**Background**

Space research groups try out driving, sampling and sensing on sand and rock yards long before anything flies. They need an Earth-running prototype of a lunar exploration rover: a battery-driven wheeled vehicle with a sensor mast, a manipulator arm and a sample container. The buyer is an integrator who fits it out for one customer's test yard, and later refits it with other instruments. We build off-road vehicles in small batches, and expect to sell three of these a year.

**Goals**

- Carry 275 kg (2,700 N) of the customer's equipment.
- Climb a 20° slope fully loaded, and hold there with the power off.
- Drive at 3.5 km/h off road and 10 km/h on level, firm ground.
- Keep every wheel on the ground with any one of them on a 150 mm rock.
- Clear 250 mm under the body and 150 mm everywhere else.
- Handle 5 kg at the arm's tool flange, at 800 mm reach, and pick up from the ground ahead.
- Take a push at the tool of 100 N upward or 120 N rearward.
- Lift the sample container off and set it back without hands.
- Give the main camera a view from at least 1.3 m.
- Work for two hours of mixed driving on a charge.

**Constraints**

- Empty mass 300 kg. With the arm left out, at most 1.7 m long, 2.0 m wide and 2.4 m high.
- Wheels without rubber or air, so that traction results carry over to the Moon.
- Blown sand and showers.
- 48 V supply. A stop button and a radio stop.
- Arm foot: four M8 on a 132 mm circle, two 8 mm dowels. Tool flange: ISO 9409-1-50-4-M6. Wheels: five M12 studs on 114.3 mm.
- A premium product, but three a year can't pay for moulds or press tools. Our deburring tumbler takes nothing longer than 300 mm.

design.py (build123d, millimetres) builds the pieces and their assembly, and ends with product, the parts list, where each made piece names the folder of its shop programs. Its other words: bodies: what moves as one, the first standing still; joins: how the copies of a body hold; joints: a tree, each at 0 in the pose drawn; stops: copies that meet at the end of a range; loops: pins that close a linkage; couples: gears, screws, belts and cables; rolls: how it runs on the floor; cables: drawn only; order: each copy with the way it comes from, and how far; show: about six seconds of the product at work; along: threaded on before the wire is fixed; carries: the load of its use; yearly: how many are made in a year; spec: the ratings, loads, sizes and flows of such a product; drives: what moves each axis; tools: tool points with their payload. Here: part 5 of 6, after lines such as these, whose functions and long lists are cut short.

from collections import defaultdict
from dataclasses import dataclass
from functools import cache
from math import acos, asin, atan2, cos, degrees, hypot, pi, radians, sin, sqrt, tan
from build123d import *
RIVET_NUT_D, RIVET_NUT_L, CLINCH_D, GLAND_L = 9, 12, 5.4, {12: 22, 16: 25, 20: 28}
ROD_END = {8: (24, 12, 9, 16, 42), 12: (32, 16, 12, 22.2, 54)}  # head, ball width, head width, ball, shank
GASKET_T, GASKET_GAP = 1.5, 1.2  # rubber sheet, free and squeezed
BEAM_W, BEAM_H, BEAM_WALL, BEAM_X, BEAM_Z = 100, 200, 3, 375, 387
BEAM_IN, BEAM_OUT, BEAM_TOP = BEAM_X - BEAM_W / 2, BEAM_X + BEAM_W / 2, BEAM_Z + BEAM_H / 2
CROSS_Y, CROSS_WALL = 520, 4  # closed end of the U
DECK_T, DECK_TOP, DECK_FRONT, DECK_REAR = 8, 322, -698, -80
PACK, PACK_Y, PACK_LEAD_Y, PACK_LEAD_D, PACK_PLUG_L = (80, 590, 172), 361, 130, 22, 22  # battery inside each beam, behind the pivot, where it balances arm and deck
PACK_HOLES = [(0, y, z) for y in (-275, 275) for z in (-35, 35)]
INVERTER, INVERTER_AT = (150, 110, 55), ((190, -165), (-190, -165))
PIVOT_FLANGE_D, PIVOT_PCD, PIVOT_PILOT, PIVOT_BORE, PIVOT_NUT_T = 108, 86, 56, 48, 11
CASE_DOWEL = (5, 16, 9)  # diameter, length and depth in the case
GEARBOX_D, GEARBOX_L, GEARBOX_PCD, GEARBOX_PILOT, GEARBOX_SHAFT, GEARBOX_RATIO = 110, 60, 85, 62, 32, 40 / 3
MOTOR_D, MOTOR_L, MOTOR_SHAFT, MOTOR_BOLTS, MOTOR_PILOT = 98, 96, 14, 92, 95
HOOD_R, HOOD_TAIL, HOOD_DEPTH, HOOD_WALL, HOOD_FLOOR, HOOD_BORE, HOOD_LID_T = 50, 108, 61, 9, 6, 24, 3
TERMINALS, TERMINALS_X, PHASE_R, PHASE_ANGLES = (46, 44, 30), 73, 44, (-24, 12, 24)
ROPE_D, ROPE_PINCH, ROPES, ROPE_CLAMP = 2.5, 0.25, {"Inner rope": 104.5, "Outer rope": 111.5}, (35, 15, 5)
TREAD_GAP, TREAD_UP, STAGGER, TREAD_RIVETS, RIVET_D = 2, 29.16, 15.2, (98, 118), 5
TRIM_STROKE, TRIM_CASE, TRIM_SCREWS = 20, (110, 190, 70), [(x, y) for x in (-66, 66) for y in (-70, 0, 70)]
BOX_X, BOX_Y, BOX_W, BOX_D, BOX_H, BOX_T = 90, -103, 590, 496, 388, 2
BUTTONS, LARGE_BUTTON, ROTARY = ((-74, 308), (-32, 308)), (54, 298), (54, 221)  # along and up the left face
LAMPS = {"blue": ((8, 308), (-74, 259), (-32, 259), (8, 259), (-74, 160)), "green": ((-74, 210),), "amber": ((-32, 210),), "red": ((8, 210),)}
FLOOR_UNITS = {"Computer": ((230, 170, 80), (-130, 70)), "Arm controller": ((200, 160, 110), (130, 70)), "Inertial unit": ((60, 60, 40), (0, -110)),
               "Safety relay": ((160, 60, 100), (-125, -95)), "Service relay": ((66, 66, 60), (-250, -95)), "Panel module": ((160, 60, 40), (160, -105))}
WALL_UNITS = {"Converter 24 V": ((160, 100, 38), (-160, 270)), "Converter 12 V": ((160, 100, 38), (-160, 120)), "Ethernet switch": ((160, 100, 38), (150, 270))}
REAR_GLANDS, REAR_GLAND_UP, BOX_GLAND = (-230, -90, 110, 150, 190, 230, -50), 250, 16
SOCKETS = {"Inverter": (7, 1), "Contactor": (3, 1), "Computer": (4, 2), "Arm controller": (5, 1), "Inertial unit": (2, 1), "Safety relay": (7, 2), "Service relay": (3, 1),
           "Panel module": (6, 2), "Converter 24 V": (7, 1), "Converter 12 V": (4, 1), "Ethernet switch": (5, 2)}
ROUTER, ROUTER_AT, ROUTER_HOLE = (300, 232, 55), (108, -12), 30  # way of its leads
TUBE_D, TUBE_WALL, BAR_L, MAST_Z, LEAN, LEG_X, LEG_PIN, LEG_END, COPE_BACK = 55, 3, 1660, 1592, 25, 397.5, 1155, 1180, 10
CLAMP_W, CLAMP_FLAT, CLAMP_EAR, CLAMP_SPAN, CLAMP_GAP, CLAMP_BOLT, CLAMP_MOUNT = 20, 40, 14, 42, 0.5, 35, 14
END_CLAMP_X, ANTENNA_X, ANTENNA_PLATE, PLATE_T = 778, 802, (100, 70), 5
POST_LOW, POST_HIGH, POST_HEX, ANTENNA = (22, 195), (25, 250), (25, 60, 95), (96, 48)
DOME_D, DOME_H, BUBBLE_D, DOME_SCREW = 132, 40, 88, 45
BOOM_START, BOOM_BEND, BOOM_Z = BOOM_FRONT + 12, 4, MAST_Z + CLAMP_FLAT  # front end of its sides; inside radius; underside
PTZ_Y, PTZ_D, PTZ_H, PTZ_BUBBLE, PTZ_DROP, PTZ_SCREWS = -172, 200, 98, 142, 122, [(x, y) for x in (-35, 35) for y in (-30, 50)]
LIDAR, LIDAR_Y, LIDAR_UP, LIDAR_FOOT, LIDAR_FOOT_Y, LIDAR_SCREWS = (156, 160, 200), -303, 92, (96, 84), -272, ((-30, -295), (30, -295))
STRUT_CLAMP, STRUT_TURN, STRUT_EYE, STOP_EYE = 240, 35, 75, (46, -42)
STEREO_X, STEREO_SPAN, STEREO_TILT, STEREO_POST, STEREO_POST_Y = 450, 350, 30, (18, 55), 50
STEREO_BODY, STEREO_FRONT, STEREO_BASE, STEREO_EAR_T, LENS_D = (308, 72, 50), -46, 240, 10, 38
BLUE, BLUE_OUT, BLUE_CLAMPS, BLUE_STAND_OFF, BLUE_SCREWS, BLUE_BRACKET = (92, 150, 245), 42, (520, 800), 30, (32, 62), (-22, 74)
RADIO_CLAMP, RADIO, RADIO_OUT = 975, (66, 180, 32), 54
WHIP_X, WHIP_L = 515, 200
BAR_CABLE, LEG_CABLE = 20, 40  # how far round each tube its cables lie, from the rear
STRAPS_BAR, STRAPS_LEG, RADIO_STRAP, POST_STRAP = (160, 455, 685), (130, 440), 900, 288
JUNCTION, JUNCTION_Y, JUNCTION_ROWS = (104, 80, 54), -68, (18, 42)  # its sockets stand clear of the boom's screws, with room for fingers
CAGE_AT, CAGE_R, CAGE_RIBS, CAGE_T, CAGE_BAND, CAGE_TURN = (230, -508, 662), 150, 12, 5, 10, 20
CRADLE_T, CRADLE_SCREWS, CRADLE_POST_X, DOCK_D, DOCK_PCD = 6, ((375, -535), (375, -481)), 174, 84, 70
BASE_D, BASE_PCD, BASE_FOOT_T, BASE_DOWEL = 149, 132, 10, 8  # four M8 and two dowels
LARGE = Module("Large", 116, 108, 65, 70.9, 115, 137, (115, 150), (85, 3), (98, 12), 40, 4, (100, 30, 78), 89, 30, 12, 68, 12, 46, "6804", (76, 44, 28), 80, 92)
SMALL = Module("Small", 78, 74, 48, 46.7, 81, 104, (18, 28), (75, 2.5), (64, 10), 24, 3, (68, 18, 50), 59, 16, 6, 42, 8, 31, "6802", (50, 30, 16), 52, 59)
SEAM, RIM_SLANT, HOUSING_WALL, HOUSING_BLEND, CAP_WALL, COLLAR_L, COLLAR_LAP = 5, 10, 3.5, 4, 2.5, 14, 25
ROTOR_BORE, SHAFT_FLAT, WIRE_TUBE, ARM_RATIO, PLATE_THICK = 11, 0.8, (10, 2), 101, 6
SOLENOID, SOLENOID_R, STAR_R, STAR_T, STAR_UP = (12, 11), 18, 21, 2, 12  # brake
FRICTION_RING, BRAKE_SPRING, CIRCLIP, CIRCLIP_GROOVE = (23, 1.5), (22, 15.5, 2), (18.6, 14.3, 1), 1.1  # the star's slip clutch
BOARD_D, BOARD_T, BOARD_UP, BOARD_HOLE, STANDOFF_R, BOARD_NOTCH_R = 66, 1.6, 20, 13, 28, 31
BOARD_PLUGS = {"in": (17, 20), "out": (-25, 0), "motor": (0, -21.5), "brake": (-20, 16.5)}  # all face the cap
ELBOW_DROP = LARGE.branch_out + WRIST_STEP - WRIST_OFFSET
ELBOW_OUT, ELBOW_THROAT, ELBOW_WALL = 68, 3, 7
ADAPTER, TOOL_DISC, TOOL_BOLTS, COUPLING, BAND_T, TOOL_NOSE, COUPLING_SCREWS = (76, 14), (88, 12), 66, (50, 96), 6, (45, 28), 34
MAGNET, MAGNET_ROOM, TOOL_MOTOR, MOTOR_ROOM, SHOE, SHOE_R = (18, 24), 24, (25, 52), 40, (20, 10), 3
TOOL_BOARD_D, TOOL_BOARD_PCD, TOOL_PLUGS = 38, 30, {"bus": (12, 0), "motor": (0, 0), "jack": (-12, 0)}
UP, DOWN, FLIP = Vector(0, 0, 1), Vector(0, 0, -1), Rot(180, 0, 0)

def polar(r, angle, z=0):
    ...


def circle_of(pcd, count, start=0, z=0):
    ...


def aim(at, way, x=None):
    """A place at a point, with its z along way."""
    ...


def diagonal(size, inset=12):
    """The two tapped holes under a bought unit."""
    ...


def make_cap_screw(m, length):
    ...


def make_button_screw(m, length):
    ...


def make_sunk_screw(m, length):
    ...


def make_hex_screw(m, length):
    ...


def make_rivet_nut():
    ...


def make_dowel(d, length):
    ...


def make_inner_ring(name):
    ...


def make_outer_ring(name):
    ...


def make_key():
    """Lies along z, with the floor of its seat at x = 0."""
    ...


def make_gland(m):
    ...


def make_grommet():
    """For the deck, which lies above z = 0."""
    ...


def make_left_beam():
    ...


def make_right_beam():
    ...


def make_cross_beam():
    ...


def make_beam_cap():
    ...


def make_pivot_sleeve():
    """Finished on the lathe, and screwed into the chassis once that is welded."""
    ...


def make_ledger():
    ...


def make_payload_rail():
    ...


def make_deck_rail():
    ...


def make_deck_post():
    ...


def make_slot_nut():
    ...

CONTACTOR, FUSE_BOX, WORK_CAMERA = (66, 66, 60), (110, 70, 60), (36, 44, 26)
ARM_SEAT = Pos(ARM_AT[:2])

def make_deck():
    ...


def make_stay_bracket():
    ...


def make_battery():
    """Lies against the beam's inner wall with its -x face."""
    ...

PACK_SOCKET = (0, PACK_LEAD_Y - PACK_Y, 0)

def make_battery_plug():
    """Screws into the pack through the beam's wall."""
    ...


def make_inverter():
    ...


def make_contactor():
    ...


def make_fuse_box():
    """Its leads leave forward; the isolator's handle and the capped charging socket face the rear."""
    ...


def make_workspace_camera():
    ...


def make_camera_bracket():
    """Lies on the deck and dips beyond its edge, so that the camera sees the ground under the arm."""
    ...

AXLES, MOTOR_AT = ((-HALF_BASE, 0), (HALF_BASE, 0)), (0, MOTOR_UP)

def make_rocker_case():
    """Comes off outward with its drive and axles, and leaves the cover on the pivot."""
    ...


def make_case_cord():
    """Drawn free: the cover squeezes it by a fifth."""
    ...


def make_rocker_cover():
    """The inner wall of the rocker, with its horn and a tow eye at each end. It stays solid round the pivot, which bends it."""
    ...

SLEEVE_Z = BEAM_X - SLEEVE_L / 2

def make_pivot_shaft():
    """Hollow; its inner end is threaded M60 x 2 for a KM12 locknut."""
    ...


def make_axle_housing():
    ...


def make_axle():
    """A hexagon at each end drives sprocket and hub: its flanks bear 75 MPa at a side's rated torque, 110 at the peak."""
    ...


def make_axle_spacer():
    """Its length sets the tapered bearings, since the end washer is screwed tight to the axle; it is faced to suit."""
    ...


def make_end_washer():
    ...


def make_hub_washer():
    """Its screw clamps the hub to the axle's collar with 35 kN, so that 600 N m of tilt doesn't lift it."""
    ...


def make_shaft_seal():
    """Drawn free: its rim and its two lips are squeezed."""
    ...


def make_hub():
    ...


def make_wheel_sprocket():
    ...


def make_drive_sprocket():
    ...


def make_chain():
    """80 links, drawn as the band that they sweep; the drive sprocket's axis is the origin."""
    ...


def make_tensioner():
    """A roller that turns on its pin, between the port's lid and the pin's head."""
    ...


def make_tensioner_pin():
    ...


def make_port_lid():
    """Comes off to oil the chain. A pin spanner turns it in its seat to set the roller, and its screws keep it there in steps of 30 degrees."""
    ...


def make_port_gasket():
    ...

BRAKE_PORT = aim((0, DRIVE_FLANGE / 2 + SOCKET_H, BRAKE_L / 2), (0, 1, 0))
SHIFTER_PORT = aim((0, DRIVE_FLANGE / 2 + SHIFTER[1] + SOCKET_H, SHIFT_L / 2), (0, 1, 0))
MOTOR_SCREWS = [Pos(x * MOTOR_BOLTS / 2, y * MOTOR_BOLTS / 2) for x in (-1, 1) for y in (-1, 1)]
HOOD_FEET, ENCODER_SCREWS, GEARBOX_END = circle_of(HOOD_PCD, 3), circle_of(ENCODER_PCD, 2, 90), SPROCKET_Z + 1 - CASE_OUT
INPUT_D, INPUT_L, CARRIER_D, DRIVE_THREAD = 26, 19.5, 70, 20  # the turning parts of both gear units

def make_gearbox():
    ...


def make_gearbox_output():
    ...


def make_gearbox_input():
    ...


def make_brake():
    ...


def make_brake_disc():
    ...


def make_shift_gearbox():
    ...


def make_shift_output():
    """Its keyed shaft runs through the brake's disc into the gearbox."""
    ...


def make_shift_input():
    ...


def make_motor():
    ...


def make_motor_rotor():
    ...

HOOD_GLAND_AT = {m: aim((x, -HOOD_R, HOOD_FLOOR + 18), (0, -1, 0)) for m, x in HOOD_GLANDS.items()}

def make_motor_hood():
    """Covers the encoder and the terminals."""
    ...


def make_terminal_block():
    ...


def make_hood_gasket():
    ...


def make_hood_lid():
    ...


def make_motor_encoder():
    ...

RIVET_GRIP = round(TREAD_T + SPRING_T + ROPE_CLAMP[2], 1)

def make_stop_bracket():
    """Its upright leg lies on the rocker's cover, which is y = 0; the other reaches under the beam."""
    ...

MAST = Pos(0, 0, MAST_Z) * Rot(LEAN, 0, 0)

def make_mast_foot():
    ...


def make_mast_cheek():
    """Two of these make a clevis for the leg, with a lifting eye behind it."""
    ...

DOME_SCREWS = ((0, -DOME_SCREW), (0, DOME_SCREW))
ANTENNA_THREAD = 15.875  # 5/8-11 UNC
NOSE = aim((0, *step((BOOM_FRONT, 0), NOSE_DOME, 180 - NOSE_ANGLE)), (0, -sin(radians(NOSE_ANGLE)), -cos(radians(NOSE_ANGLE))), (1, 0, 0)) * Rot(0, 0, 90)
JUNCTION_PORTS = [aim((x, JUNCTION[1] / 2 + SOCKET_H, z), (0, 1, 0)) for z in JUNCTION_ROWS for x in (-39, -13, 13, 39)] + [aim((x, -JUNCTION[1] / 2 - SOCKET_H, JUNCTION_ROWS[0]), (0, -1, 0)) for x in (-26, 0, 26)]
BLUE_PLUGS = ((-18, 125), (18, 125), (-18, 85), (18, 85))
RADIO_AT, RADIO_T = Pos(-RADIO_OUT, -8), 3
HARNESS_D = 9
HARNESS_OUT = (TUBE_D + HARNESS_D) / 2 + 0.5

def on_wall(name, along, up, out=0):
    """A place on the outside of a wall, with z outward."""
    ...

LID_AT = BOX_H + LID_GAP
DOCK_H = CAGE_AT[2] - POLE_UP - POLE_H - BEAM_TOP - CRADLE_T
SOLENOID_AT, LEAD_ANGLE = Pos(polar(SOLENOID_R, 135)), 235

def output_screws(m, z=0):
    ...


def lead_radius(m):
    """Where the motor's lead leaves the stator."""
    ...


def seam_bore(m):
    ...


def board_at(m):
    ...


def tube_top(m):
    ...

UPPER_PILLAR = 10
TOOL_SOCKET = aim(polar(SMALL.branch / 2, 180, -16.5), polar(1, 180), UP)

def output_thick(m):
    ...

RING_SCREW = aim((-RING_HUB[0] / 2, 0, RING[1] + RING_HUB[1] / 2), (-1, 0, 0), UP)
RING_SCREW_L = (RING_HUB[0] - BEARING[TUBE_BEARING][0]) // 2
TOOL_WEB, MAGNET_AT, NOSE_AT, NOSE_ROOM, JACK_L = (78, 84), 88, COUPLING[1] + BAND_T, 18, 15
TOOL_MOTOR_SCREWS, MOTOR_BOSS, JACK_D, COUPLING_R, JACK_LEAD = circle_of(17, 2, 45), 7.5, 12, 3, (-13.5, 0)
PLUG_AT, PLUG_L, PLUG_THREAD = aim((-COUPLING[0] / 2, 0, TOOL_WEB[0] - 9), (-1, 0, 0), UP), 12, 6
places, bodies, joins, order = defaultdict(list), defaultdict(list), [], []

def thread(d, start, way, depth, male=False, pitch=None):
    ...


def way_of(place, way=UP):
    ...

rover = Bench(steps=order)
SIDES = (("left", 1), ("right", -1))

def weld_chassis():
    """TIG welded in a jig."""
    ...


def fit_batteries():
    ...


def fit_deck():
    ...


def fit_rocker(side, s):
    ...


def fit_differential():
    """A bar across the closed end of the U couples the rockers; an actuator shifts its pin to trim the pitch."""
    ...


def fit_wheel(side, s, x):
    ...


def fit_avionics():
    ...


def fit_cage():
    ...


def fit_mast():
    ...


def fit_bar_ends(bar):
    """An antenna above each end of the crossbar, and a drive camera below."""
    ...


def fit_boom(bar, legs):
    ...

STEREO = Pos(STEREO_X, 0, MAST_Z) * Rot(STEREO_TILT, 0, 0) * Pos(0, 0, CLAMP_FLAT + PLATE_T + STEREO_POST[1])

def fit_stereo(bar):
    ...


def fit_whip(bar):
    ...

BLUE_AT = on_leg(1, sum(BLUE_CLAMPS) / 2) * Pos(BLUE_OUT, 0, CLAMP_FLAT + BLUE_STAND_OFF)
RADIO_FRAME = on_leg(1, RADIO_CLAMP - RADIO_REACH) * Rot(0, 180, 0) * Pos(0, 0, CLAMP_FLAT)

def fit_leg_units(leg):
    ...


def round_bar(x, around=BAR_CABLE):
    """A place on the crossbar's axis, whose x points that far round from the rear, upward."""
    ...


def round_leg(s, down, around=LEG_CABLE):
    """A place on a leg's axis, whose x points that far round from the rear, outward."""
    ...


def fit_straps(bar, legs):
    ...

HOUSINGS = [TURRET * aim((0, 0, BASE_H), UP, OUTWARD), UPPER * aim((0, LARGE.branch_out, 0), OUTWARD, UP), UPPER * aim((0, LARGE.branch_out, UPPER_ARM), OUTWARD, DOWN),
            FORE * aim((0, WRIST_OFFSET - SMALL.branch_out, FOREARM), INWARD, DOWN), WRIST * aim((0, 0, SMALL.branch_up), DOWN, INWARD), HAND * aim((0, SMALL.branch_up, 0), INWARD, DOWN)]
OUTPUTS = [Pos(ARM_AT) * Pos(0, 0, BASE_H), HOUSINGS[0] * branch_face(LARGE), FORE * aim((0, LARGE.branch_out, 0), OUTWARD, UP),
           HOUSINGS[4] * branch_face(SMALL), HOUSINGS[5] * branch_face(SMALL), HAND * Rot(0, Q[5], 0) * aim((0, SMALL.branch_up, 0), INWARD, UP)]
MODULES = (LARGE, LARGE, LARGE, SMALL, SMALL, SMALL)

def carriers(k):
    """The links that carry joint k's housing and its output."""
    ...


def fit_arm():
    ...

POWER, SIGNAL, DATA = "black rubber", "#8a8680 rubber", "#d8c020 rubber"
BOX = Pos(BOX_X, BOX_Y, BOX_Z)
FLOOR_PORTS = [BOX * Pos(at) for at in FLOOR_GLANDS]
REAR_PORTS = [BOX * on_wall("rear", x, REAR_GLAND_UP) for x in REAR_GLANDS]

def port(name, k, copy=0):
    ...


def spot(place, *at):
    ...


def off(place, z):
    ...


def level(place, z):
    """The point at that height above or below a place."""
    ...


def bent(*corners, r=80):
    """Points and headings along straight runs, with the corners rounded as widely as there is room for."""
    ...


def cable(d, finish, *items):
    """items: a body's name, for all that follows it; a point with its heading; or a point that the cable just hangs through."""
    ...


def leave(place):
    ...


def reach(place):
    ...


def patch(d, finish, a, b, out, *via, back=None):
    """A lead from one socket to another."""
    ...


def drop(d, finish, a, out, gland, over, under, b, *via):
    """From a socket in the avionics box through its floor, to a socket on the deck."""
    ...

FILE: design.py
def wire_motor(side, s, k):
    hood, rocker = places["Motor hood"][k], f"{side} rocker"
    top = HOOD_FLOOR + TERMINALS[2]
    for a in PHASE_ANGLES:
        hole, y = polar(PHASE_R, a), a * 0.55
        cable(3.5, POWER, rocker, *bent(spot(hood, TERMINALS_X, y, top), spot(hood, TERMINALS_X, y, top + 16), spot(hood, hole + UP * (top + 16)), spot(hood, hole)))
    cable(3, SIGNAL, rocker, *bent(*[spot(hood, at) for at in ((90, -3, top), (90, -3, top + 21), (0, 0, top + 21), (0, 0, HOOD_FLOOR + 16))]))

    def over_beam(y, *corners, r=80):
        return ["chassis", *bent((s * 432, y, 538), (s * 405, y, 506), (s * 320, y, 506), *corners, r=r)]

    def to_inverter(y, socket_):
        end = port("Inverter", socket_ if s > 0 else SOCKETS["Inverter"][0] - 1 - socket_, k)
        return over_beam(y, level(end, 506), end.position)

    cable(4, SIGNAL, rocker, leave(places["Shift gearbox"][k] * SHIFTER_PORT), Vector(s * 550, -40, 575), *to_inverter(-62, 6))
    gland, relay = FLOOR_PORTS[12 - 3 * k], port("Safety relay", 12 - 4 * k)
    cable(4, POWER, rocker, leave(places["Brake"][k] * BRAKE_PORT), Vector(s * 530, -45, 556), *over_beam(-76, level(gland, 485), level(gland, 700), level(relay, 700), relay.position, r=30))
    for m, d, socket_, y, low in ((20, 13, 4, -118, 285), (12, 6, 5, -90, 262)):
        gland = hood * HOOD_GLAND_AT[m]
        mouth = off(gland, GLAND_L[m])
        cable(d, SIGNAL, rocker, (off(gland, TERMINALS[1] / 2 - HOOD_R), DOWN), (mouth, DOWN), (Vector(s * 695, mouth.Y * 0.7 - 15, low), (-s, -0.3 - 0.3 * s, 0)), Vector(s * 600, y * 0.7, low + 35),
              (Vector(s * 555, y, 430), UP), (Vector(s * 548, y, 525), (-s * 0.2, 0, 1)), *to_inverter(y, socket_))


def to_fuses(k):
    """Back under the payload rail and the differential bar, and up over the cross beam's edge."""
    at = port("Fuse box", k).position
    return [(at.X, 200, 450), (at.X, 360, 450), (at.X, 405, at.Z), at]


def wire_traction():
    for k, (side, s) in enumerate(SIDES):
        sided = lambda name, n: port(name, n if s > 0 else SOCKETS[name][0] - 1 - n, min(k, len(places[name]) - 1))
        lead = off(places["Battery plug"][k], PACK_PLUG_L)
        cable(12, POWER, *bent(lead, (s * 240, lead.Y, lead.Z), *to_fuses(2 + 2 * s)))
        cable(12, POWER, *bent(sided("Contactor", 1).position, level(sided("Contactor", 1), 440), (s * 60, -60, 440), *to_fuses(2 + s)))
        patch(12, POWER, sided("Contactor", 2), sided("Inverter", 0), 50, back=55)
        sensor = aim((s * (SLEEVE_Z - 26), 0, BEAM_Z), (-s, 0, 0))
        patch(5, SIGNAL, sided("Inverter", 3), sensor, 40, back=60)
        drop(5, SIGNAL, port("Computer", 2 - 2 * k), 0, 7 - 6 * k, 700 - 12 * k, 462, sided("Inverter", 1))
        drop(4, POWER, port("Safety relay", 1 - k), 0, 4 + s, 730 - 12 * k, 470, sided("Contactor", 0))
        drop(5, SIGNAL, port("Safety relay", 11 - 2 * k), 0, 11 - k, 688, 476, sided("Inverter", 2))
        a, gland, camera = port("Ethernet switch", k), FLOOR_PORTS[8 - 8 * k], port("Workspace camera", 0, k)
        cable(5, DATA, *bent(a.position, off(a, 40 + 14 * k), level(gland, 770 - 14 * k), level(gland, 420), (s * 245, -385, 380), (s * 300, -440, DECK_TOP + 4), (s * 300, -615, DECK_TOP + 4), off(camera, 14), camera.position))
        wire_motor(side, s, k)
    a, gland = port("Service relay", 2), FLOOR_PORTS[4]
    cable(9, POWER, *bent(a.position, level(a, 745), level(gland, 745), level(gland, 462), (-20, -60, 462), *to_fuses(2)))
    dock = aim((CAGE_AT[0], CAGE_AT[1] + DOCK_D / 2, BEAM_TOP + CRADLE_T + DOCK_H / 2), (0, 1, 0))
    a, gland = port("Arm controller", 1), FLOOR_PORTS[6]
    cable(4, POWER, *bent(a.position, level(a, 705), level(gland, 705), level(gland, 450), (CAGE_AT[0] - 30, -380, 450), off(dock, 50), dock.position))
    for d, finish, a, gland, x in ((5, SIGNAL, port("Computer", 3), REAR_PORTS[1], -15), (6, POWER, port("Safety relay", 7), REAR_PORTS[6], 15)):
        trim = Pos(x, CROSS_Y, BEAM_TOP + TRIM_CASE[2])
        cable(d, finish, *bent(a.position, level(a, gland.position.Z - 60), off(gland, -70), off(gland, 80), off(trim, 70), trim.position))


def wire_box():
    rail, low, switch = (lambda k, name=name: port(name, k) for name in ("Converter 24 V", "Converter 12 V", "Ethernet switch"))
    patch(9, POWER, rail(0), port("Service relay", 1), 60, back=150)
    patch(6, POWER, rail(1), low(1), 45)
    patch(5, POWER, rail(2), switch(4), 110)
    patch(5, POWER, rail(3), port("Computer", 1), 130, back=60)
    patch(5, POWER, rail(4), port("Safety relay", 2), 150, back=90)
    patch(5, POWER, port("Safety relay", 3), port("Arm controller", 2), 40, back=30)
    patch(4, SIGNAL, port("Safety relay", 5), port("Arm controller", 4), 55, back=45)
    patch(4, POWER, low(2), port("Inertial unit", 0), 40, back=75)
    patch(4, SIGNAL, port("Inertial unit", 1), port("Computer", 4), 80, back=40)
    patch(5, DATA, switch(2), port("Arm controller", 3), 160, back=70)
    patch(5, DATA, switch(5), port("Computer", 5), 200, back=130)
    patch(4, SIGNAL, port("Safety relay", 13), port("Computer", 6), 40, back=60)
    patch(4, POWER, rail(6), port("Panel module", 0), 80, back=130)
    patch(4, SIGNAL, port("Panel module", 6), port("Computer", 7), 110, back=70)
    behind = lambda at, depth: BOX * on_wall("left", *at, -depth) * FLIP
    patch(3, POWER, behind(LARGE_BUTTON, 36), port("Service relay", 0), 40, back=170)
    patch(3, SIGNAL, behind(BUTTONS[0], 36), port("Safety relay", 4), 40, back=110)
    panel = [behind(at, 36) for at in (BUTTONS[1], ROTARY)] + [behind(at, 24) for spots in LAMPS.values() for at in spots]
    for k, device in zip((*range(7, 12), *range(1, 6)), panel):
        patch(2, SIGNAL, device, port("Panel module", k), 30, back=80)
    for k, (d, finish, a) in enumerate(((4, POWER, low(3)), (5, DATA, switch(3)))):
        patch(d, finish, a, BOX * Pos(ROUTER_AT) * Pos(12 * k - 6, 0, LID_AT + BOX_T + GASKET_GAP) * FLIP, 175 + 10 * k, back=50)


def along_leg(s, down, r=HARNESS_OUT, around=LEG_CABLE, aside=0):
    return spot(round_leg(s, down, around), r, aside), way_of(MAST)


def along_bar(x, way, r=HARNESS_OUT, around=BAR_CABLE, aside=0):
    return spot(round_bar(x, around), r, aside), Vector(way, 0, 0)


def turned_back(points):
    return [(p[0], -Vector(p[1])) if isinstance(p, tuple) else p for p in points[::-1]]


def out_of_box(a, out, gland):
    """From a socket on the box's front wall, out through its rear."""
    return bent(a.position, off(a, out), off(REAR_PORTS[gland], -70), off(REAR_PORTS[gland], GLAND_L[BOX_GLAND]))


def wire_mast():
    hub, clear = lambda k: places["Junction box"][0] * JUNCTION_PORTS[k], CLAMP_SPAN + 12
    for side, s in SIDES:
        inner, middle, outer = STRAPS_BAR
        cable(HARNESS_D, POWER, *(out_of_box(port("Ethernet switch", 6), 230, 2) if s > 0 else out_of_box(port("Converter 24 V", 5), 230, 0)),
              Vector(s * 290, 300, 850), spot(round_leg(s, 690, -10), clear + 12), along_leg(s, BLUE_CLAMPS[0], clear), along_leg(s, STRAPS_LEG[1] + 11), along_leg(s, STRAPS_LEG[1] - 11),
              along_leg(s, STRUT_CLAMP, clear), along_leg(s, STRAPS_LEG[0] + 11), along_leg(s, STRAPS_LEG[0] - 11), spot(round_leg(s, 50, 15), 45), along_bar(s * 300, -s, clear, 5), along_bar(s * 260, -s, clear, 10),
              along_bar(s * (inner + 11), -s), along_bar(s * (inner - 11), -s), (Vector(s * 105, 55, MAST_Z + 25), (-s, 0.9, 0.4)), (Vector(s * 66, 72, BOOM_Z + 13), (-s, -0.2, 0.4)), (off(hub(3 * (s > 0)), 54), (0, -1, 0)), reach(hub(3 * (s > 0))))
        end, top = Pos(s * ANTENNA_X, 0, MAST_Z), CLAMP_FLAT + PLATE_T + POST_LOW[1] + POST_HIGH[1]
        to_dome = [spot(end, -s * 50, 75, -15), (spot(end, -s * 18, 100, -45), (s, 0, -0.5)), (spot(end, 0, DOME_D / 2, -CLAMP_FLAT - PLATE_T - 9), (0, -1, 0))]
        beside = lambda r, z: (spot(end, -s * r, 0, z), UP)
        to_antenna = [spot(end, -s * 70, 30, 42), spot(end, -s * 36, 12, 85), beside(POST_LOW[0] / 2 + 3, 190), *[beside(POST_HIGH[0] / 2 + 2.5, POST_STRAP + e) for e in (-8, 8)], beside(30, top + 9)]
        for k, aside, rest in ((4 + 3 * (s > 0), -2.2, to_dome), (5 + (s > 0), 2.2, to_antenna)):
            held = [along_bar(s * (x + e), s, TUBE_D / 2 + 3, aside=aside) for x in (middle, outer) for e in (-11, 11)]
            slack = [along_bar(s * x, s, clear + 2 * aside, around) for x, around in ((WHIP_X, -5), (575, -35), (625, -5))]
            cable(4, POWER, leave(hub(k)), (off(hub(k), 42 + 3 * aside), (0, 1, 0)), (Vector(s * 80, 58 + 3 * aside, BOOM_Z + 36), (s, 0, -0.4)), along_bar(s * 170, s, 64 + 2 * aside, 25), along_bar(s * 290, s, 68 + 2 * aside, 20), *held[:2], *slack, *held[2:], *rest)
    nose = Pos(0, 0, BOOM_Z) * NOSE * Pos(0, DOME_D / 2, PLATE_T + 9)
    cable(5, POWER, leave(hub(8)), (Vector(-50, -175, BOOM_Z + 60), (-1, -1, 0.4)), Vector(-105, -220, BOOM_Z + 62), (nose.position + Vector(-32, 22, 14), (0, -1, -0.4)), (nose.position, (1, 0, 0)))
    cable(5, POWER, *bent(hub(9).position, (0, PTZ_Y + 10, hub(9).position.Z), (0, PTZ_Y + 10, BOOM_Z)))
    patch(6, POWER, hub(10), aim((13, LIDAR_FOOT_Y + LIDAR_FOOT[1] / 2, BOOM_Z + 55), (0, 1, 0)), 30)
    whip = aim((WHIP_X, 7, BOOM_Z + 16), (0, 1, 0))
    cable(3, POWER, leave(whip), (spot(Pos(whip.position), -30, 30, 0), (-1, 0, 0)), Vector(300, 75, BOOM_Z), (Vector(25, 95, BOOM_Z + 20), (-1, 0, 0)), (off(hub(1), 70), (0, -1, 0)), reach(hub(1)))
    stop = places["Stop shroud"][0] * Pos(0, 0, -28) * FLIP
    cable(4, POWER, leave(stop), spot(round_leg(1, 262, 45), 78), along_leg(1, 170, 62, -10), spot(round_leg(1, 70, -45), 95), Vector(190, 85, MAST_Z), (Vector(45, 87, BOOM_Z + 15), (-1, 0, 0.2)), (off(hub(2), 68), (0, -1, 0)), reach(hub(2)))
    relay = port("Safety relay", 6)  # the stop channels leave the right leg's harness inside the box
    cable(4, POWER, *bent(off(REAR_PORTS[0], -20), off(REAR_PORTS[0], -110), level(relay, REAR_PORTS[0].position.Z), relay.position, r=40))
    plugs = [BLUE_AT * aim((x, -BLUE[2] / 2 - 22, z), (0, -1, 0)) for x, z in BLUE_PLUGS]
    for k, (a, finish) in enumerate(((port("Converter 12 V", 0), POWER), (port("Ethernet switch", 7), POWER))):
        plug, gland = plugs[k].position, REAR_PORTS[4 - k].position
        cable(6, finish, *out_of_box(a, 260, 4 - k), (gland + Vector(25, 70 + 20 * k, -45), (0.5, 0, -1)), (Vector(plug.X - 50, 215 + 15 * k, 695 - 20 * k), (1, -0.2, 0)), reach(plugs[k]))
    for k, s in enumerate((-1, 1)):
        lens, aside = STEREO * Pos(s * (STEREO_BASE - LENS_D + 6) / 2, -12, STEREO_BODY[2] / 2), Vector(s * 2.5, 0, 0)
        hanging = [Vector(STEREO_X + 8, 25, MAST_Z + 62), Vector(STEREO_X + 4, 78, MAST_Z - 10), spot(round_leg(1, 280, 62), 68), spot(round_leg(1, 520, 80), 56), spot(round_leg(1, 820, 95), 66)]
        cable(4, POWER, *bent(lens.position, spot(STEREO, s * 2.5, 0, STEREO_BODY[2] / 2), spot(STEREO, s * 2.5, 0, -6)), *[at + aside for at in hanging],
              (spot(plugs[2 + k], 0, 0, 0) + way_of(MAST, Vector(12, 60, -75 - 10 * k)), way_of(MAST, Vector(-0.3, -1, 0))), reach(plugs[2 + k]))
    radio = RADIO_FRAME * RADIO_AT * aim((0, -RADIO[1] / 2, RADIO_T + RADIO[2] / 2), (0, -1, 0))
    cable(5, "#1f9fd8 rubber", *out_of_box(port("Ethernet switch", 8), 280, 5), Vector(345, 270, 815),
          *turned_back([leave(radio), spot(round_leg(1, 1035, 60), 95), spot(round_leg(1, 1000, 95), 105), spot(round_leg(1, 1030, 135), 75), spot(round_leg(1, 1045, 170), 62), along_leg(1, RADIO_CLAMP, clear, 190),
                        along_leg(1, RADIO_STRAP + 11, around=180), along_leg(1, RADIO_STRAP - 11, around=180)]))

def wire_arm():
    """Five loose wires, for 48 V, the data pair and the brakes, run from board to board: through each wire tube, where they twist, and past each stator."""
    d, r = 4, 12.5

    def through_tube(k):
        m, at = MODULES[k], HOUSINGS[k]
        top = tube_top(m) + r - 1
        return [carriers(k)[1], (off(at, -4), way_of(at)), carriers(k)[0], *bent(*[spot(at, x, 0, z) for x, z in ((0, 20), (0, top), (-2 * r, top), (-2 * r, board_at(m) + BOARD_T))])]

    def through_port(k):
        m, at = MODULES[k], HOUSINGS[k]
        x, face, plug = m.stator[0] / 2 + 7.5, board_at(m) + BOARD_T, Vector(BOARD_PLUGS["in"])
        loop = [plug + UP * face, plug + UP * (face + r + 1), (x, 0, face + r + 1), (x, 0, m.branch_up), (x + r, 0, m.branch_up)]
        return [carriers(k)[0], *bent(*[spot(at, corner) for corner in loop], r=r)]

    def backward(run):
        bodies_ = [max((j for j in range(i + 1) if isinstance(run[j], str))) for i in range(len(run))]
        return [each for i in reversed(range(len(run))) if not isinstance(run[i], str) for each in (run[bodies_[i]], *turned_back([run[i]]))]

    a, gland, under = port("Arm controller", 0), FLOOR_PORTS[2], DECK_TOP - DECK_T - 22
    hole = ARM_SEAT * Pos(0, 200)
    cable(d, POWER, *bent(a.position, level(a, 715), level(gland, 715), level(gland, 440), level(hole, 440), level(hole, under), level(ARM_SEAT, under), level(ARM_SEAT, DECK_TOP), r=25), *through_tube(0))
    cable(d, POWER, *through_port(0), *through_tube(1))
    cable(d, POWER, *through_port(1), *backward(through_port(2)))
    crook = [spot(OUTPUTS[2], x, 0, z) for x, z in ((0, -8), (0, -ELBOW_DROP), (ELBOW_OUT, -ELBOW_DROP))]
    cable(d, POWER, *backward(through_tube(2)), "forearm", *bent(*crook, r=20), *backward(through_port(3)))
    for k in (3, 4):
        cable(d, POWER, *backward(through_tube(k)), *backward(through_port(k + 1)))
    socket_ = OUTPUTS[5] * TOOL_SOCKET
    cable(d, POWER, *backward(through_tube(5)), "tool", (spot(OUTPUTS[5], -r, 0, -4 - r), way_of(socket_)), (off(socket_, -10), way_of(socket_)))
    for k, (m, at) in enumerate(zip(MODULES, HOUSINGS)):
        top, face = m.plate_up + PLATE_THICK, board_at(m) + BOARD_T
        motor, brake = (Vector(BOARD_PLUGS[name]) for name in ("motor", "brake"))
        # The motor's lead leans out through the plate's slot, and the board's notch keeps it 8 from the star.
        over = [polar(BOARD_NOTCH_R, LEAD_ANGLE, top + STAR_UP - 2), polar(BOARD_NOTCH_R, LEAD_ANGLE, face + r), motor + UP * (face + r), motor + UP * face]
        cable(3.5, "red rubber", carriers(k)[0], (spot(at, polar(lead_radius(m), LEAD_ANGLE, m.web_up + 3 + m.stator[2])), way_of(at)), *bent(*[spot(at, corner) for corner in over]))
        rim = BOARD_D / 2 + 1.4
        over = [polar(SOLENOID_R + SOLENOID[0] / 2, 135, top + 5), polar(rim, 135, top + 5), polar(rim, 135, face + 9), brake + UP * (face + 9), brake + UP * face]
        cable(1.4, POWER, carriers(k)[0], *bent(*[spot(at, corner) for corner in over]))
    plug, body = places["Coupling plug"][0], places["Coupling body"][0]
    # The slack of the coupling's lead is wound into a hank, which hangs under it.
    hank, hank_r, pitch, turns = body * aim((8, -50, 30), (-0.3, -0.4, 1), (1, 0, 0)), 15, 11, 6
    coil = [(spot(hank, polar(hank_r, a, pitch * (a - 180) / 360)), way_of(hank, polar(hank_r, a + 90, pitch / 2 / pi))) for a in range(180, 181 + 360 * turns, 90)]
    cable(d, POWER, "tool", leave(socket_ * Pos(0, 0, 8)), spot(body, -62, -10, -25), spot(body, -52, -18, 14), spot(body, -24, -33, 26), *coil,
          spot(body, -42, -92, 95), spot(body, -62, -65, 85), spot(body, -62, -16, 72), reach(plug * Pos(0, 0, PLUG_L)))
    pins, wall, tail = PLUG_AT.position.Z, PLUG_THREAD - COUPLING[0] / 2, TOOL_WEB[0] - TOOL_MOTOR[1]
    face, (bus, motor, jack) = UPPER_PILLAR + BOARD_T, (Vector(TOOL_PLUGS[name]) for name in ("bus", "motor", "jack"))
    to_board = ((wall, 0, pins - 2), (-14, 0, pins - 2), (-14, -6, pins - 20), (-14, -6, tail - 4), (0, -6, tail - 4), bus + UP * (tail - 4), bus + UP * face)
    to_motor = (motor + UP * face, motor + UP * tail)
    to_jack = (jack + UP * face, jack + UP * (tail - 10), (-14.5, 4, tail), (-14.5, 4, pins - 4), (-14, 0, TOOL_WEB[0] - 2), (-14, 0, TOOL_WEB[1]), (-10.5, 0, COUPLING[1] - 3),
               (-10.5, 0, NOSE_AT + NOSE_ROOM - 2), (-JACK_D / 2, 0, NOSE_AT + NOSE_ROOM - 2))
    for run in (to_board, to_motor, to_jack):
        cable(1.5, POWER, "tool", *bent(*[spot(body, corner) for corner in run], r=6))


def assemble():
    weld_chassis()
    fit_batteries()
    fit_deck()
    for side, s in SIDES:
        fit_rocker(side, s)
    fit_differential()
    fit_avionics()
    fit_arm()
    fit_cage()
    bar, legs = fit_mast()
    fit_bar_ends(bar)
    fit_whip(bar)
    fit_stereo(bar)
    fit_boom(bar, legs)
    fit_leg_units(legs[1])
    fit_straps(bar, legs)
    for side, s in SIDES:
        for x, _ in AXLES:
            fit_wheel(side, s, x)
    wire_traction()
    wire_box()
    wire_mast()
    wire_arm()


assemble()

# ======== The pieces
AL, AL_SHEET, AL_HARD, AL_PROFILE, AL_CAST = "aluminium 6061-T6", "aluminium 5052-H32", "aluminium 7075-T6", "aluminium 6063-T6", "aluminium A356"
STEEL, STAINLESS, SPRING_STEEL = "alloy steel 42CrMo4", "stainless steel 304", "stainless spring steel 301"
BRIGHT, BLACK, ARM_GREY = "aluminium", "#202022 anodised aluminium", "#8f8a82 paint"
RUBBER, FOAM = ("rubber EPDM", "black rubber"), ("foam", "black foam")
MADE = {
    "Left beam": (AL, BRIGHT), "Right beam": (AL, BRIGHT), "Cross beam": (AL, BRIGHT), "Pivot sleeve": (AL, BRIGHT), "Ledger": (AL, BRIGHT), "Payload rail": (AL, BRIGHT),
    "Stop bracket": (AL, BLACK), "Mast foot": (AL, BRIGHT), "Mast cheek": (AL, BRIGHT), "Beam cap": (AL, "#bfb5a0 paint"), "Stay bracket": (AL, BRIGHT),
    "Deck": (AL, BRIGHT), "Camera bracket": (AL_SHEET, BLACK), "Deck rail": (AL_PROFILE, BRIGHT), "Deck post": (AL_PROFILE, BRIGHT),
    "Rocker case": (AL, BLACK), "Rocker cover": (AL_HARD, BLACK), "Pivot shaft": (STEEL, "blackened steel"), "Axle housing": (AL, BLACK), "Axle": (STEEL, "blackened steel"),
    "Axle spacer": (STAINLESS, "stainless steel"), "End washer": (STAINLESS, "stainless steel"), "Hub": (AL_HARD, BLACK), "Hub washer": (STAINLESS, "stainless steel"),
    "Tensioner": ("acetal (POM)", "white plastic"), "Tensioner pin": (AL_HARD, BLACK), "Port lid": (AL, BLACK), "Port gasket": RUBBER,
    "Motor hood": (AL, BRIGHT), "Hood lid": (AL, BRIGHT), "Hood gasket": RUBBER,
    "Spoke plate": (AL_HARD, "#1fb0dc anodised aluminium"), "Wheel spider": (AL, BLACK), "Tread spring": (STEEL, "zinc steel"),
    "Tread plate": (SPRING_STEEL, "stainless steel"), "Rope clamp": (AL, BRIGHT),
    "Link rod": (STAINLESS, "stainless steel"), "Rod spacer": (STAINLESS, "stainless steel"), "Differential bar": (AL_HARD, BRIGHT), "Bar sleeve": (STAINLESS, "stainless steel"),
    "Box wall": (AL_SHEET, BRIGHT), "Box floor": (AL_SHEET, BRIGHT), "Box lid": (AL_SHEET, BRIGHT), "Vent guard": (AL_SHEET, BRIGHT), "Vent filter": FOAM, "Lid foam": FOAM, "Router gasket": RUBBER,
    "Crossbar": (AL, BRIGHT), "Mast leg": (AL, BRIGHT), "Leg bush": (AL, BRIGHT), "Gusset": (AL, BRIGHT), "Stay lug": (AL, BRIGHT), "Stay tube": (AL, BRIGHT), "Stay plug": (AL, BRIGHT), "Stay rod": (AL, BLACK),
    "Stay collar": (AL, BRIGHT), "Clamp half": (AL, BRIGHT), "Antenna plate": (AL, BRIGHT), "Dome plate": (AL, BLACK), "Lower post": (AL, BRIGHT), "Upper post": (AL, BRIGHT),
    "Boom": (AL_SHEET, BRIGHT), "Strut ear": (AL_SHEET, BRIGHT), "Strut plate": (AL, BRIGHT), "Stop plate": (AL, BRIGHT), "Strut": (AL, BRIGHT), "Stereo housing": ("PA12", "#19b5c8 paint"), "Stereo foot": (AL, BRIGHT),
    "Stereo post": (AL, BRIGHT), "Computer bracket": (AL, BLACK), "Radio plate": (AL_SHEET, BRIGHT),
    "Cage rib": (AL, BRIGHT), "Middle hoop": (AL, BRIGHT), "Upper hoop": (AL, BRIGHT), "Cage tray": (AL, BRIGHT), "Pole ring": (AL, BRIGHT), "Pole disc": (AL, BRIGHT),
    "Dock plug": ("stainless steel 430", "stainless steel"), "Cage coupling": ("stainless steel 430", "stainless steel"), "Cradle plate": (AL, BRIGHT),
    "Arm base": (AL, BRIGHT), "Upper tube": (AL, BRIGHT), "Forearm tube": (AL, BRIGHT), "Elbow": (AL_CAST, ARM_GREY), "Tool flange": (AL, BRIGHT),
    "Brake star": (STAINLESS, "stainless steel"), "Friction ring": ("phosphor bronze", "bronze"), "Driver board": ("FR4", "green"), "Tool board": ("FR4", "green"),
    **{f"{m.name} {piece}": stuff for m in (LARGE, SMALL) for piece, stuff in {
        "housing": (AL_CAST, ARM_GREY), "flange": (AL_HARD, BRIGHT), "wire tube": (STAINLESS, "stainless steel"), "shaft": ("stainless steel 303", "stainless steel"),
        "plate": (AL, BRIGHT), "cap": ("PA12", "#a5cfe8 paint"), "foam": ("foam", "#5c5a56 foam"), "collar": (AL, BRIGHT if m is LARGE else "#8f8a82 anodised aluminium")}.items()},
    "Tool adapter": (AL, BRIGHT), "Tool disc": (AL, BRIGHT), "Coupling body": (AL, BRIGHT), "Coupling band": ("acetal (POM)", "black plastic"), "Coupling nose": (AL, BRIGHT),
    "Pole shoe": ("stainless steel 430", "stainless steel"), "Pivot spacer": (AL, BRIGHT), "Spring anchor": (AL_HARD, BLACK), "Rim tab": (AL, BRIGHT),
}


def tapped(d, spots, way, depth):
    return [thread(d, at, way, depth) for at in spots]


def bought(what, grams, finish, threads=(), **more):
    return {"bought": what, "grams": grams, "finish": finish, **({"threads": list(threads)} if threads else {}), **more}


def panel_thread(d):
    return [thread(d, (0, 0, 0), DOWN, 12, male=True, pitch=1)]


def boxed(what, grams, finish, size):
    return bought(what, grams, finish, tapped(5, diagonal(size), UP, 12))


GEARBOX, SHIFT = "planetary gearbox 13.3:1, size 110, 260 N m", "two-speed planetary gearbox 3:1 and 1:1, size 110, 25 N m, with 24 V shift actuator"
MOTOR, BRAKE = "brushless motor 48 V 1.5 kW 3000 rpm", "spring-applied brake between flanges, size 110, IP65, 24 V 30 W, 16 N m"
MAIN_BUTTON, SELECTOR, STOP = "lit main switch 22 mm, 48 V 3 A", "selector switch 22 mm, 24 V 2 A", "emergency stop button 22 mm, two breaking contacts, with shroud"
GNSS, DOME, PTZ = "satellite positioning receiver with built-in antenna, Ethernet, PoE 4 W, 5/8-11 mount", "outdoor dome camera, PoE 5 W", "zoom dome camera with servo motors for pan and tilt, PoE 25 W"
SCANNER, MAGNET_MOTOR = "3D lidar scanner on pedestal, 24 V 30 W", "DC gear motor 25 mm, 24 V 0.3 A, 0.5 N m, with potentiometer on its output"
TRIM = "guided linear actuator 24 V 4 A, 10 kN, 40 mm stroke, self-locking, with CAN controller"
BOUGHT = {
    "Rivet nut": bought("flush rivet nut M6", 3, "zinc steel", [thread(6, (0, 0, 0), DOWN, RIVET_NUT_L)]),
    "Slot nut": bought("slot 8 nut M6", 10, "zinc steel", [thread(6, (0, 0, 0), DOWN, 6)]),
    "Gland M12": {"bought": "GLAND M12"},
    "Gland M16": bought("split cable gland M16x1.5, for leads with their plugs on", 9, "black plastic", [thread(16, (0, 0, 0), DOWN, 8, male=True, pitch=1.5)]),
    "Gland M20": bought("cable gland M20x1.5", 14, "light grey plastic", [thread(20, (0, 0, 0), DOWN, 8, male=True, pitch=1.5)]),
    "Terminal block": boxed("terminal block, three poles 80 A and six poles 6 A", 70, "grey plastic", TERMINALS),
    "Junction box": boxed("outdoor PoE switch with 24 V outlets and radio stop receiver, supplied with hand transmitter", 450, "light grey paint", JUNCTION),
    "Case cord": bought("sealing cord 2.5 mm NBR, spliced to a ring", 14, "black rubber", material="rubber NBR"),
    "Key": bought("parallel key DIN 6885 A 10x8x36", 21, "steel"),
    "Tread rivet": {"bought": f"RIVET {RIVET_D}x{RIVET_GRIP}", "finish": "stainless steel"},
    **{name: bought(f"stainless wire rope 7x7, {ROPE_D} mm, 3.6 kN, spliced to a ring", 43, "stainless steel", flexible=True) for name in ROPES},
    "Battery": bought("lithium-ion battery pack 48 V 36 Ah with BMS, fuse, thermistor and handle", 17000, "dark grey plastic", [*tapped(6, PACK_HOLES, (1, 0, 0), 12), thread(20, PACK_SOCKET, (1, 0, 0), 12, pitch=1.5)]),
    "Battery plug": bought("keyed battery plug M20, two poles 80 A", 45, "black plastic", [thread(20, (0, 0, 0), DOWN, BEAM_WALL + 10, male=True, pitch=1.5)]),
    "Inverter": boxed("brushless motor controller 48 V 80 A, IP67, CAN, with two-channel safe torque off, brake release contact and shift output", 1100, BLACK, INVERTER),
    "Contactor": boxed("sealed DC contactor 48 V 150 A, 24 V coil, with precharge", 430, "black plastic", CONTACTOR),
    "Fuse box": bought("battery isolator, IP67, with charging socket, two 63 A drive fuses and a 20 A service fuse", 600, "black plastic"),
    "Workspace camera": boxed("Ethernet camera with 90 degree lens, PoE 3 W", 90, "black plastic", WORK_CAMERA),
    "Inner ring 6012": bought("ball bearing 6012-2RS 60x95x18", 150, "steel"),
    "Outer ring 6012": bought("ball bearing 6012-2RS 60x95x18", 270, "steel"),
    "Inner ring 30207": bought("tapered roller bearing 30207 35x72x18", 130, "steel"),
    "Outer ring 30207": bought("tapered roller bearing 30207 35x72x18", 200, "steel"),
    "Shaft seal": bought("shaft seal with dust lip 45x72x8 NBR", 28, "black rubber", material="rubber NBR"),
    "Pivot nut": bought("self-locking bearing nut KM12 M60x2", 170, "steel", [thread(60, (0, 0, 0), UP, PIVOT_NUT_T, pitch=2)]),
    "Sensor magnet": bought("magnet plug for absolute angle sensor", 30, "black plastic"),
    "Rocker sensor": bought("absolute angle sensor in dust cap, CAN, 24 V", 180, "black plastic"),
    "Wheel sprocket": bought("sprocket 10B-1 32 teeth, hexagon bore 30", 1850, "steel"),
    "Drive sprocket": bought("double sprocket for two 10B-1 chains, 15 teeth, bore 32 with keyway", 800, "steel"),
    "Chain": bought("roller chain 10B-1, 80 links", 1200, "dark steel"),
    "Gearbox": bought(GEARBOX, 3300, BRIGHT, tapped(8, circle_of(GEARBOX_PCD, 4, 45), UP, 18) + tapped(8, [at * Pos(0, 0, GEARBOX_L) for at in MOTOR_SCREWS], DOWN, DRIVE_THREAD)),
    "Gearbox output": bought(GEARBOX, 1230, "steel", [thread(8, (0, 0, GEARBOX_END), UP, 22)]),
    "Gearbox input": bought(GEARBOX, 45, "steel"),
    "Brake": bought(BRAKE, 1750, BRIGHT),
    "Brake disc": bought(BRAKE, 150, "dark steel"),
    "Shift gearbox": bought(SHIFT, 1350, BRIGHT),
    "Shift output": bought(SHIFT, 400, "steel"),
    "Shift input": bought(SHIFT, 45, "steel"),
    "Motor": bought(MOTOR, 2950, BRIGHT, tapped(5, [at * Pos(0, 0, MOTOR_L) for at in HOOD_FEET], DOWN, 14)),
    "Motor rotor": bought(MOTOR, 1200, "steel"),
    "Motor encoder": bought("magnetic shaft encoder 5 V, 4096 counts", 40, "black plastic"),
    "Trim actuator": bought(TRIM, 3200, BRIGHT),
    "Trim slide": bought(TRIM, 1400, "steel"),
    "Bumper": bought("polyurethane buffer 30x25 M8, 95 Shore A", 35, "black rubber", [thread(8, (0, 0, 0), UP, 12)], material="TPU"),
    "Clinch nut": {"bought": "CLINCH M4"},
    "Washer M12": {"bought": "ISO7089 M12", "finish": "stainless steel"},
    "Grommet": bought("cable grommet for a 30 mm hole in 8 mm plate", 7, "black rubber", material="rubber EPDM"),
    "Green button": bought("push button 22 mm, green, 24 V 2 A", 30, "#14a05a plastic", panel_thread(22)),
    "Switch body": bought(MAIN_BUTTON, 70, "chrome", panel_thread(22)),
    "Main button": bought(MAIN_BUTTON, 6, "#14a05a plastic"),
    "Rotary body": bought(SELECTOR, 70, "chrome", panel_thread(22)),
    "Rotary knob": bought(SELECTOR, 6, "black plastic"),
    **{f"{colour.title()} lamp": bought(f"LED indicator 8 mm, 24 V, {colour}", 4, f"{shade} plastic", panel_thread(8)) for colour, shade in (("blue", "#2f6fd0"), ("green", "#14a05a"), ("amber", "#e0a030"), ("red", "#c0281e"))},
    "Computer": boxed("fanless embedded computer 24 V 60 W, CAN and Ethernet", 3000, BLACK, FLOOR_UNITS["Computer"][0]),
    "Arm controller": boxed("six-axis motion controller 48 V, limited to 80 W, RS-485, with brake chopper and 24 V outputs", 2500, BRIGHT, FLOOR_UNITS["Arm controller"][0]),
    "Inertial unit": boxed("inertial measurement unit 12 V 3 W", 200, "#d86a1e paint", FLOOR_UNITS["Inertial unit"][0]),
    "Safety relay": boxed("two-channel safety relay 24 V with contact extension: instant and 0.5 s delayed contacts 48 V 6 A, reset input and status contact", 650, "yellow plastic", FLOOR_UNITS["Safety relay"][0]),
    "Service relay": boxed("DC power relay 48 V 30 A, with fused 48 V 2 W coil", 200, "black plastic", FLOOR_UNITS["Service relay"][0]),
    "Panel module": boxed("CAN input and output module 24 V, four inputs and eight outputs of 0.5 A", 250, "dark grey plastic", FLOOR_UNITS["Panel module"][0]),
    "Converter 24 V": boxed("DC converter 48 V to 24 V 300 W, with fused outlets for 48 V and 24 V", 750, BRIGHT, WALL_UNITS["Converter 24 V"][0]),
    "Converter 12 V": boxed("DC converter 48 V to 12 V 150 W, fused", 700, BRIGHT, WALL_UNITS["Converter 12 V"][0]),
    "Ethernet switch": boxed("Ethernet switch, 12 ports with PoE, 48 V 90 W", 650, "dark grey paint", WALL_UNITS["Ethernet switch"][0]),
    "Router": boxed("rugged network router 12 V 15 W", 2300, "#3c3c3a paint", ROUTER),
    "Dock": bought("electro-permanent holding magnet, 400 N, switched on and off by a 24 V pulse", 700, BRIGHT, tapped(5, circle_of(DOCK_PCD, 2, 90), UP, 12)),
    "Stud M8x30": {"bought": "ROD M8x30"},
    "Dowel 8x16": {"bought": "ISO2338 8x16"},
    "Dowel 6x14": {"bought": "ISO2338 6x14"},
    "Dowel 6x32": {"bought": "ISO2338 6x32"},
    "Dowel 5x16": {"bought": "ISO2338 5x16"},
    "Tapping screw 2.9x9.5": {"bought": "TAPPING 2.9x9.5"},
    "Tube plug": bought("ribbed tube plug for 55 x 3 tube", 12, "black plastic", material="HDPE"),
    "Antenna stud": bought("thread adapter M8 to 5/8-11", 26, "stainless steel", [thread(8, (0, 0, 0), DOWN, 14, male=True), thread(ANTENNA_THREAD, (0, 0, 0), UP, 14, male=True, pitch=2.309)]),
    "Antenna base": bought(GNSS, 170, "#2a2622 paint", [thread(ANTENNA_THREAD, (0, 0, 0), UP, 16, pitch=2.309)]),
    "Antenna radome": bought(GNSS, 110, "white plastic"),
    "Dome camera": bought(DOME, 520, "#ece8dc paint", tapped(5, DOME_SCREWS, UP, 12)),
    "Dome bubble": bought(DOME, 120, "#20242c plastic"),
    "Lidar": bought(SCANNER, 3600, "#b4b8a8 paint"),
    "Lidar pedestal": bought(SCANNER, 800, BRIGHT, tapped(6, LIDAR_SCREWS, UP, 14)),
    "Lidar head": bought(SCANNER, 250, "black plastic"),
    "Lidar aerial": bought(SCANNER, 3, "black plastic"),
    "Science camera": bought(PTZ, 1300, "white paint", tapped(5, [(x, -y) for x, y in PTZ_SCREWS], UP, 12)),
    "Science bubble": bought(PTZ, 120, "#20242c plastic"),
    "Science yoke": bought(PTZ, 350, "black plastic"),
    "Science head": bought(PTZ, 500, "black plastic"),
    "Stereo camera": bought("camera module with lens, 12 V 2 W", 70, "#4a4020 plastic"),
    "Vision computer": bought("fanless vision computer, IP67, 12 V 40 W", 3000, "#1e2450 paint"),
    "Radio": boxed("outdoor radio link, PoE 8 W", 400, "white plastic", RADIO),
    "Whip aerial": bought("whip aerial 900 MHz with flange base", 30, "black plastic"),
    "Stop shroud": bought(STOP, 60, "chrome", panel_thread(22)),
    "Stop button": bought(STOP, 8, "#f0501e plastic"),
    "Cable strap": bought("hook-and-loop cable strap 22 mm", 5, "black fabric", material="fabric"),
    "Post strap": bought("hook-and-loop cable strap 16 mm", 2, "black fabric", material="fabric"),
    "Inner ring 6802": {"bought": "BEARING 6802"}, "Outer ring 6802": {"bought": "BEARING 6802"},
    "Inner ring 6804": {"bought": "BEARING 6804"}, "Outer ring 6804": {"bought": "BEARING 6804"},
    "Inner ring MR128": bought("ball bearing MR128-ZZ 8x12x3.5", 0.4, "steel"), "Outer ring MR128": bought("ball bearing MR128-ZZ 8x12x3.5", 0.6, "steel"),
    "Solenoid": bought("brake solenoid 12 mm with sprung pin, 48 V 1 W", 8, "zinc steel", [thread(4, (0, 0, 0), DOWN, 5, male=True)]),
    "Circlip": bought("circlip DIN 471 15x1", 0.7, "blackened steel", flexible=True),
    "Motor ring": bought("magnetic encoder disc 30x15x2, two tracks of 32 and 31 pole pairs", 6, "dark grey plastic"),
    "Output ring": bought("magnetic encoder disc 30x8 on a hub, two tracks of 32 and 31 pole pairs", 9, "dark grey plastic", [thread(3, RING_SCREW, (1, 0, 0), RING_SCREW_L)]),
    **{name: bought(f"hexagon spacer M3x{length}, male and female", grams, "brass", [thread(3, (0, 0, 0), DOWN, 6, male=True), thread(3, (0, 0, length), DOWN, 7)]) for name, length, grams in (("Lower pillar", BOARD_UP, 4), ("Upper pillar", UPPER_PILLAR, 2))},
    "Wrist socket": bought("panel socket M8, eight pins", 5, "chrome", [thread(8, (0, 0, 0), DOWN, 10, male=True)]),
    "Magnet motor": bought(MAGNET_MOTOR, 95, "steel", tapped(3, TOOL_MOTOR_SCREWS, DOWN, 5)),
    "Magnet shaft": bought(MAGNET_MOTOR, 3, "steel"),
    "Switch magnet": bought("diametric NdFeB magnet 18x24 with D bore", 45, "nickel"),
    "Coupling jack": bought("coaxial jack with six contacts, 2 A", 6, "brass"),
    "Contact plug": bought("coaxial plug with six contacts and identity chip, M8", 7, "brass", [thread(8, (0, 0, 0), DOWN, 8, male=True)]),
    "Coupling plug": bought("connector M12, eight pins", 20, "black plastic", [thread(12, (0, 0, 0), DOWN, PLUG_THREAD, male=True, pitch=1)]),
}
for m, (grams, ball) in {8: (28, 9), 12: (70, 25)}.items():
    start = ROD_END[m][0] / 2 + 2
    BOUGHT[f"Rod end M{m}"] = bought(f"rod end M{m} male, ISO 12240-4", grams, "#a83246 paint" if m == 12 else "steel", [thread(m, (start, 0, 0), (1, 0, 0), ROD_END[m][4] - start, male=True)])
    BOUGHT[f"Rod ball M{m}"] = bought(f"rod end M{m} male, ISO 12240-4", ball, "steel")
# The arm's rated torques are those of its motors through the gear, at 0.72 efficiency in the large joints and 0.6 in the small; the peaks are the controller's limits.
# Each brake star slips at 1.6 N m in the large joints and 0.45 in the small (two faces, radius 9.6, friction 0.3): more than the peak load asks, less than the gear bears in a stop.
for m, size, newton_metres, newtons, grams in ((LARGE, 25, 1.6, 275, (600, 400, 130, 430, 140)), (SMALL, 17, 0.3, 80, (170, 85, 45, 110, 45))):
    gear = f"strain wave gear unit size {size}, {ARM_RATIO}:1, with crossed-roller bearing"
    motor = f"frameless brushless motor {m.stator[0]} mm, 48 V, {newton_metres} N m"
    BOUGHT |= {
        f"{m.name} gear": bought(gear, grams[0], "steel"),
        f"{m.name} gear output": bought(gear, grams[1], "steel", tapped(m.screw, output_screws(m, SEAM), UP, output_thick(m) - 1)),
        f"{m.name} wave generator": bought(gear, grams[2], "steel"),
        f"{m.name} stator": bought(motor, grams[3], "copper"),
        f"{m.name} rotor": bought(motor, grams[4], "dark steel"),
        f"{m.name} brake spring": bought(f"nested wave spring 22x15.5, free height 3.5, {newtons} N at {BRAKE_SPRING[2]} mm", 2, "stainless steel"),
        f"{m.name} seam ring": bought(f"V-ring lip seal {seam_bore(m)} mm, IP54", m.branch // 18, "#5c5a56 rubber", material="rubber NBR"),
    }

if __name__ == "__main__":
    assembly = Compound(children=[
        *[at * make_cross_beam() for at in places["Cross beam"]],  # Cross beam
        *[at * make_left_beam() for at in places["Left beam"]],  # Left beam
        *[at * make_right_beam() for at in places["Right beam"]],  # Right beam
        *[at * make_pivot_sleeve() for at in places["Pivot sleeve"]],  # Pivot sleeve
        *[at * make_ledger() for at in places["Ledger"]],  # Ledger
        *[at * make_mast_foot() for at in places["Mast foot"]],  # Mast foot
        *[at * make_mast_cheek() for at in places["Mast cheek"]],  # Mast cheek
        *[at * make_payload_rail() for at in places["Payload rail"]],  # Payload rail
        *[at * make_rivet_nut() for at in places["Rivet nut"]],  # Rivet nut
        *[at * make_battery() for at in places["Battery"]],  # Battery
        *[at * make_button_screw(6, 12) for at in places["Button screw M6x12"]],  # Button screw M6x12
        *[at * make_battery_plug() for at in places["Battery plug"]],  # Battery plug
        *[at * make_beam_cap() for at in places["Beam cap"]],  # Beam cap
        *[at * make_button_screw(5, 12) for at in places["Button screw M5x12"]],  # Button screw M5x12
        *[at * make_stay_bracket() for at in places["Stay bracket"]],  # Stay bracket
        *[at * make_button_screw(6, 16) for at in places["Button screw M6x16"]],  # Button screw M6x16
        *[at * make_deck() for at in places["Deck"]],  # Deck
        *[at * make_grommet() for at in places["Grommet"]],  # Grommet
        *[at * make_deck_rail() for at in places["Deck rail"]],  # Deck rail
        *[at * make_slot_nut() for at in places["Slot nut"]],  # Slot nut
        *[at * make_inverter() for at in places["Inverter"]],  # Inverter
        *[at * make_contactor() for at in places["Contactor"]],  # Contactor
        *[at * make_fuse_box() for at in places["Fuse box"]],  # Fuse box
        *[at * make_workspace_camera() for at in places["Workspace camera"]],  # Workspace camera
        *[at * make_camera_bracket() for at in places["Camera bracket"]],  # Camera bracket
        *[at * make_button_screw(5, 10) for at in places["Button screw M5x10"]],  # Button screw M5x10
        *[at * make_button_screw(5, 16) for at in places["Button screw M5x16"]],  # Button screw M5x16
        *[at * make_deck_post() for at in places["Deck post"]],  # Deck post
        *[at * make_button_screw(8, 25) for at in places["Button screw M8x25"]],  # Button screw M8x25
        *[at * make_button_screw(6, 20) for at in places["Button screw M6x20"]],  # Button screw M6x20
        *[at * make_cap_screw(8, 20) for at in places["Cap screw M8x20"]],  # Cap screw M8x20
        *[at * make_rocker_case() for at in places["Rocker case"]],  # Rocker case
        *[at * make_dowel(*CASE_DOWEL[:2]) for at in places["Dowel 5x16"]],  # Dowel 5x16
        *[at * make_dowel(BASE_DOWEL, 16) for at in places["Dowel 8x16"]],  # Dowel 8x16
        *[at * make_axle_housing() for at in places["Axle housing"]],  # Axle housing
        *[at * make_axle() for at in places["Axle"]],  # Axle
        *[at * make_inner_ring("30207") for at in places["Inner ring 30207"]],  # Inner ring 30207
        *[at * make_outer_ring("30207") for at in places["Outer ring 30207"]],  # Outer ring 30207
        *[at * make_shaft_seal() for at in places["Shaft seal"]],  # Shaft seal
        *[at * make_key() for at in places["Key"]],  # Key
        *[at * make_hub() for at in places["Hub"]],  # Hub
        *[at * make_hex_screw(12, 70) for at in places["Hex screw M12x70"]],  # Hex screw M12x70
        *[at * make_hub_washer() for at in places["Hub washer"]],  # Hub washer
        *[at * make_sunk_screw(12, 35) for at in places["Sunk screw M12x35"]],  # Sunk screw M12x35
        *[at * make_end_washer() for at in places["End washer"]],  # End washer
        *[at * make_sunk_screw(8, 25) for at in places["Sunk screw M8x25"]],  # Sunk screw M8x25
        *[at * make_sunk_screw(8, 20) for at in places["Sunk screw M8x20"]],  # Sunk screw M8x20
        *[at * make_gearbox() for at in places["Gearbox"]],  # Gearbox
        *[at * make_gearbox_output() for at in places["Gearbox output"]],  # Gearbox output
        *[at * make_gearbox_input() for at in places["Gearbox input"]],  # Gearbox input
        *[at * make_shift_gearbox() for at in places["Shift gearbox"]],  # Shift gearbox
        *[at * make_shift_output() for at in places["Shift output"]],  # Shift output
        *[at * make_shift_input() for at in places["Shift input"]],  # Shift input
        *[at * make_motor() for at in places["Motor"]],  # Motor
        *[at * make_motor_rotor() for at in places["Motor rotor"]],  # Motor rotor
        *[at * make_cap_screw(8, 25) for at in places["Cap screw M8x25"]],  # Cap screw M8x25
        *[at * make_motor_hood() for at in places["Motor hood"]],  # Motor hood
        *[at * make_brake() for at in places["Brake"]],  # Brake
        *[at * make_brake_disc() for at in places["Brake disc"]],  # Brake disc
        *[at * make_cap_screw(8, 90) for at in places["Cap screw M8x90"]],  # Cap screw M8x90
        *[at * make_motor_encoder() for at in places["Motor encoder"]],  # Motor encoder
        *[at * make_cap_screw(3, 10) for at in places["Cap screw M3x10"]],  # Cap screw M3x10
        *[at * make_terminal_block() for at in places["Terminal block"]],  # Terminal block
        *[at * make_gland(20) for at in places["Gland M20"]],  # Gland M20
        *[at * make_gland(12) for at in places["Gland M12"]],  # Gland M12
        *[at * make_hood_gasket() for at in places["Hood gasket"]],  # Hood gasket
        *[at * make_hood_lid() for at in places["Hood lid"]],  # Hood lid
        *[at * make_button_screw(4, 12) for at in places["Button screw M4x12"]],  # Button screw M4x12
        *[at * make_drive_sprocket() for at in places["Drive sprocket"]],  # Drive sprocket
        *[at * make_axle_spacer() for at in places["Axle spacer"]],  # Axle spacer

        *[at * make_wheel_sprocket() for at in places["Wheel sprocket"]],  # Wheel sprocket
        *[at * make_chain() for at in places["Chain"]],  # Chain
        *[at * make_tensioner() for at in places["Tensioner"]],  # Tensioner
        *[at * make_tensioner_pin() for at in places["Tensioner pin"]],  # Tensioner pin
        *[at * make_port_lid() for at in places["Port lid"]],  # Port lid
        *[at * make_port_gasket() for at in places["Port gasket"]],  # Port gasket
        *[at * make_case_cord() for at in places["Case cord"]],  # Case cord
        *[at * make_rocker_cover() for at in places["Rocker cover"]],  # Rocker cover
        *[at * make_pivot_shaft() for at in places["Pivot shaft"]],  # Pivot shaft
        *[at * make_stop_bracket() for at in places["Stop bracket"]],  # Stop bracket
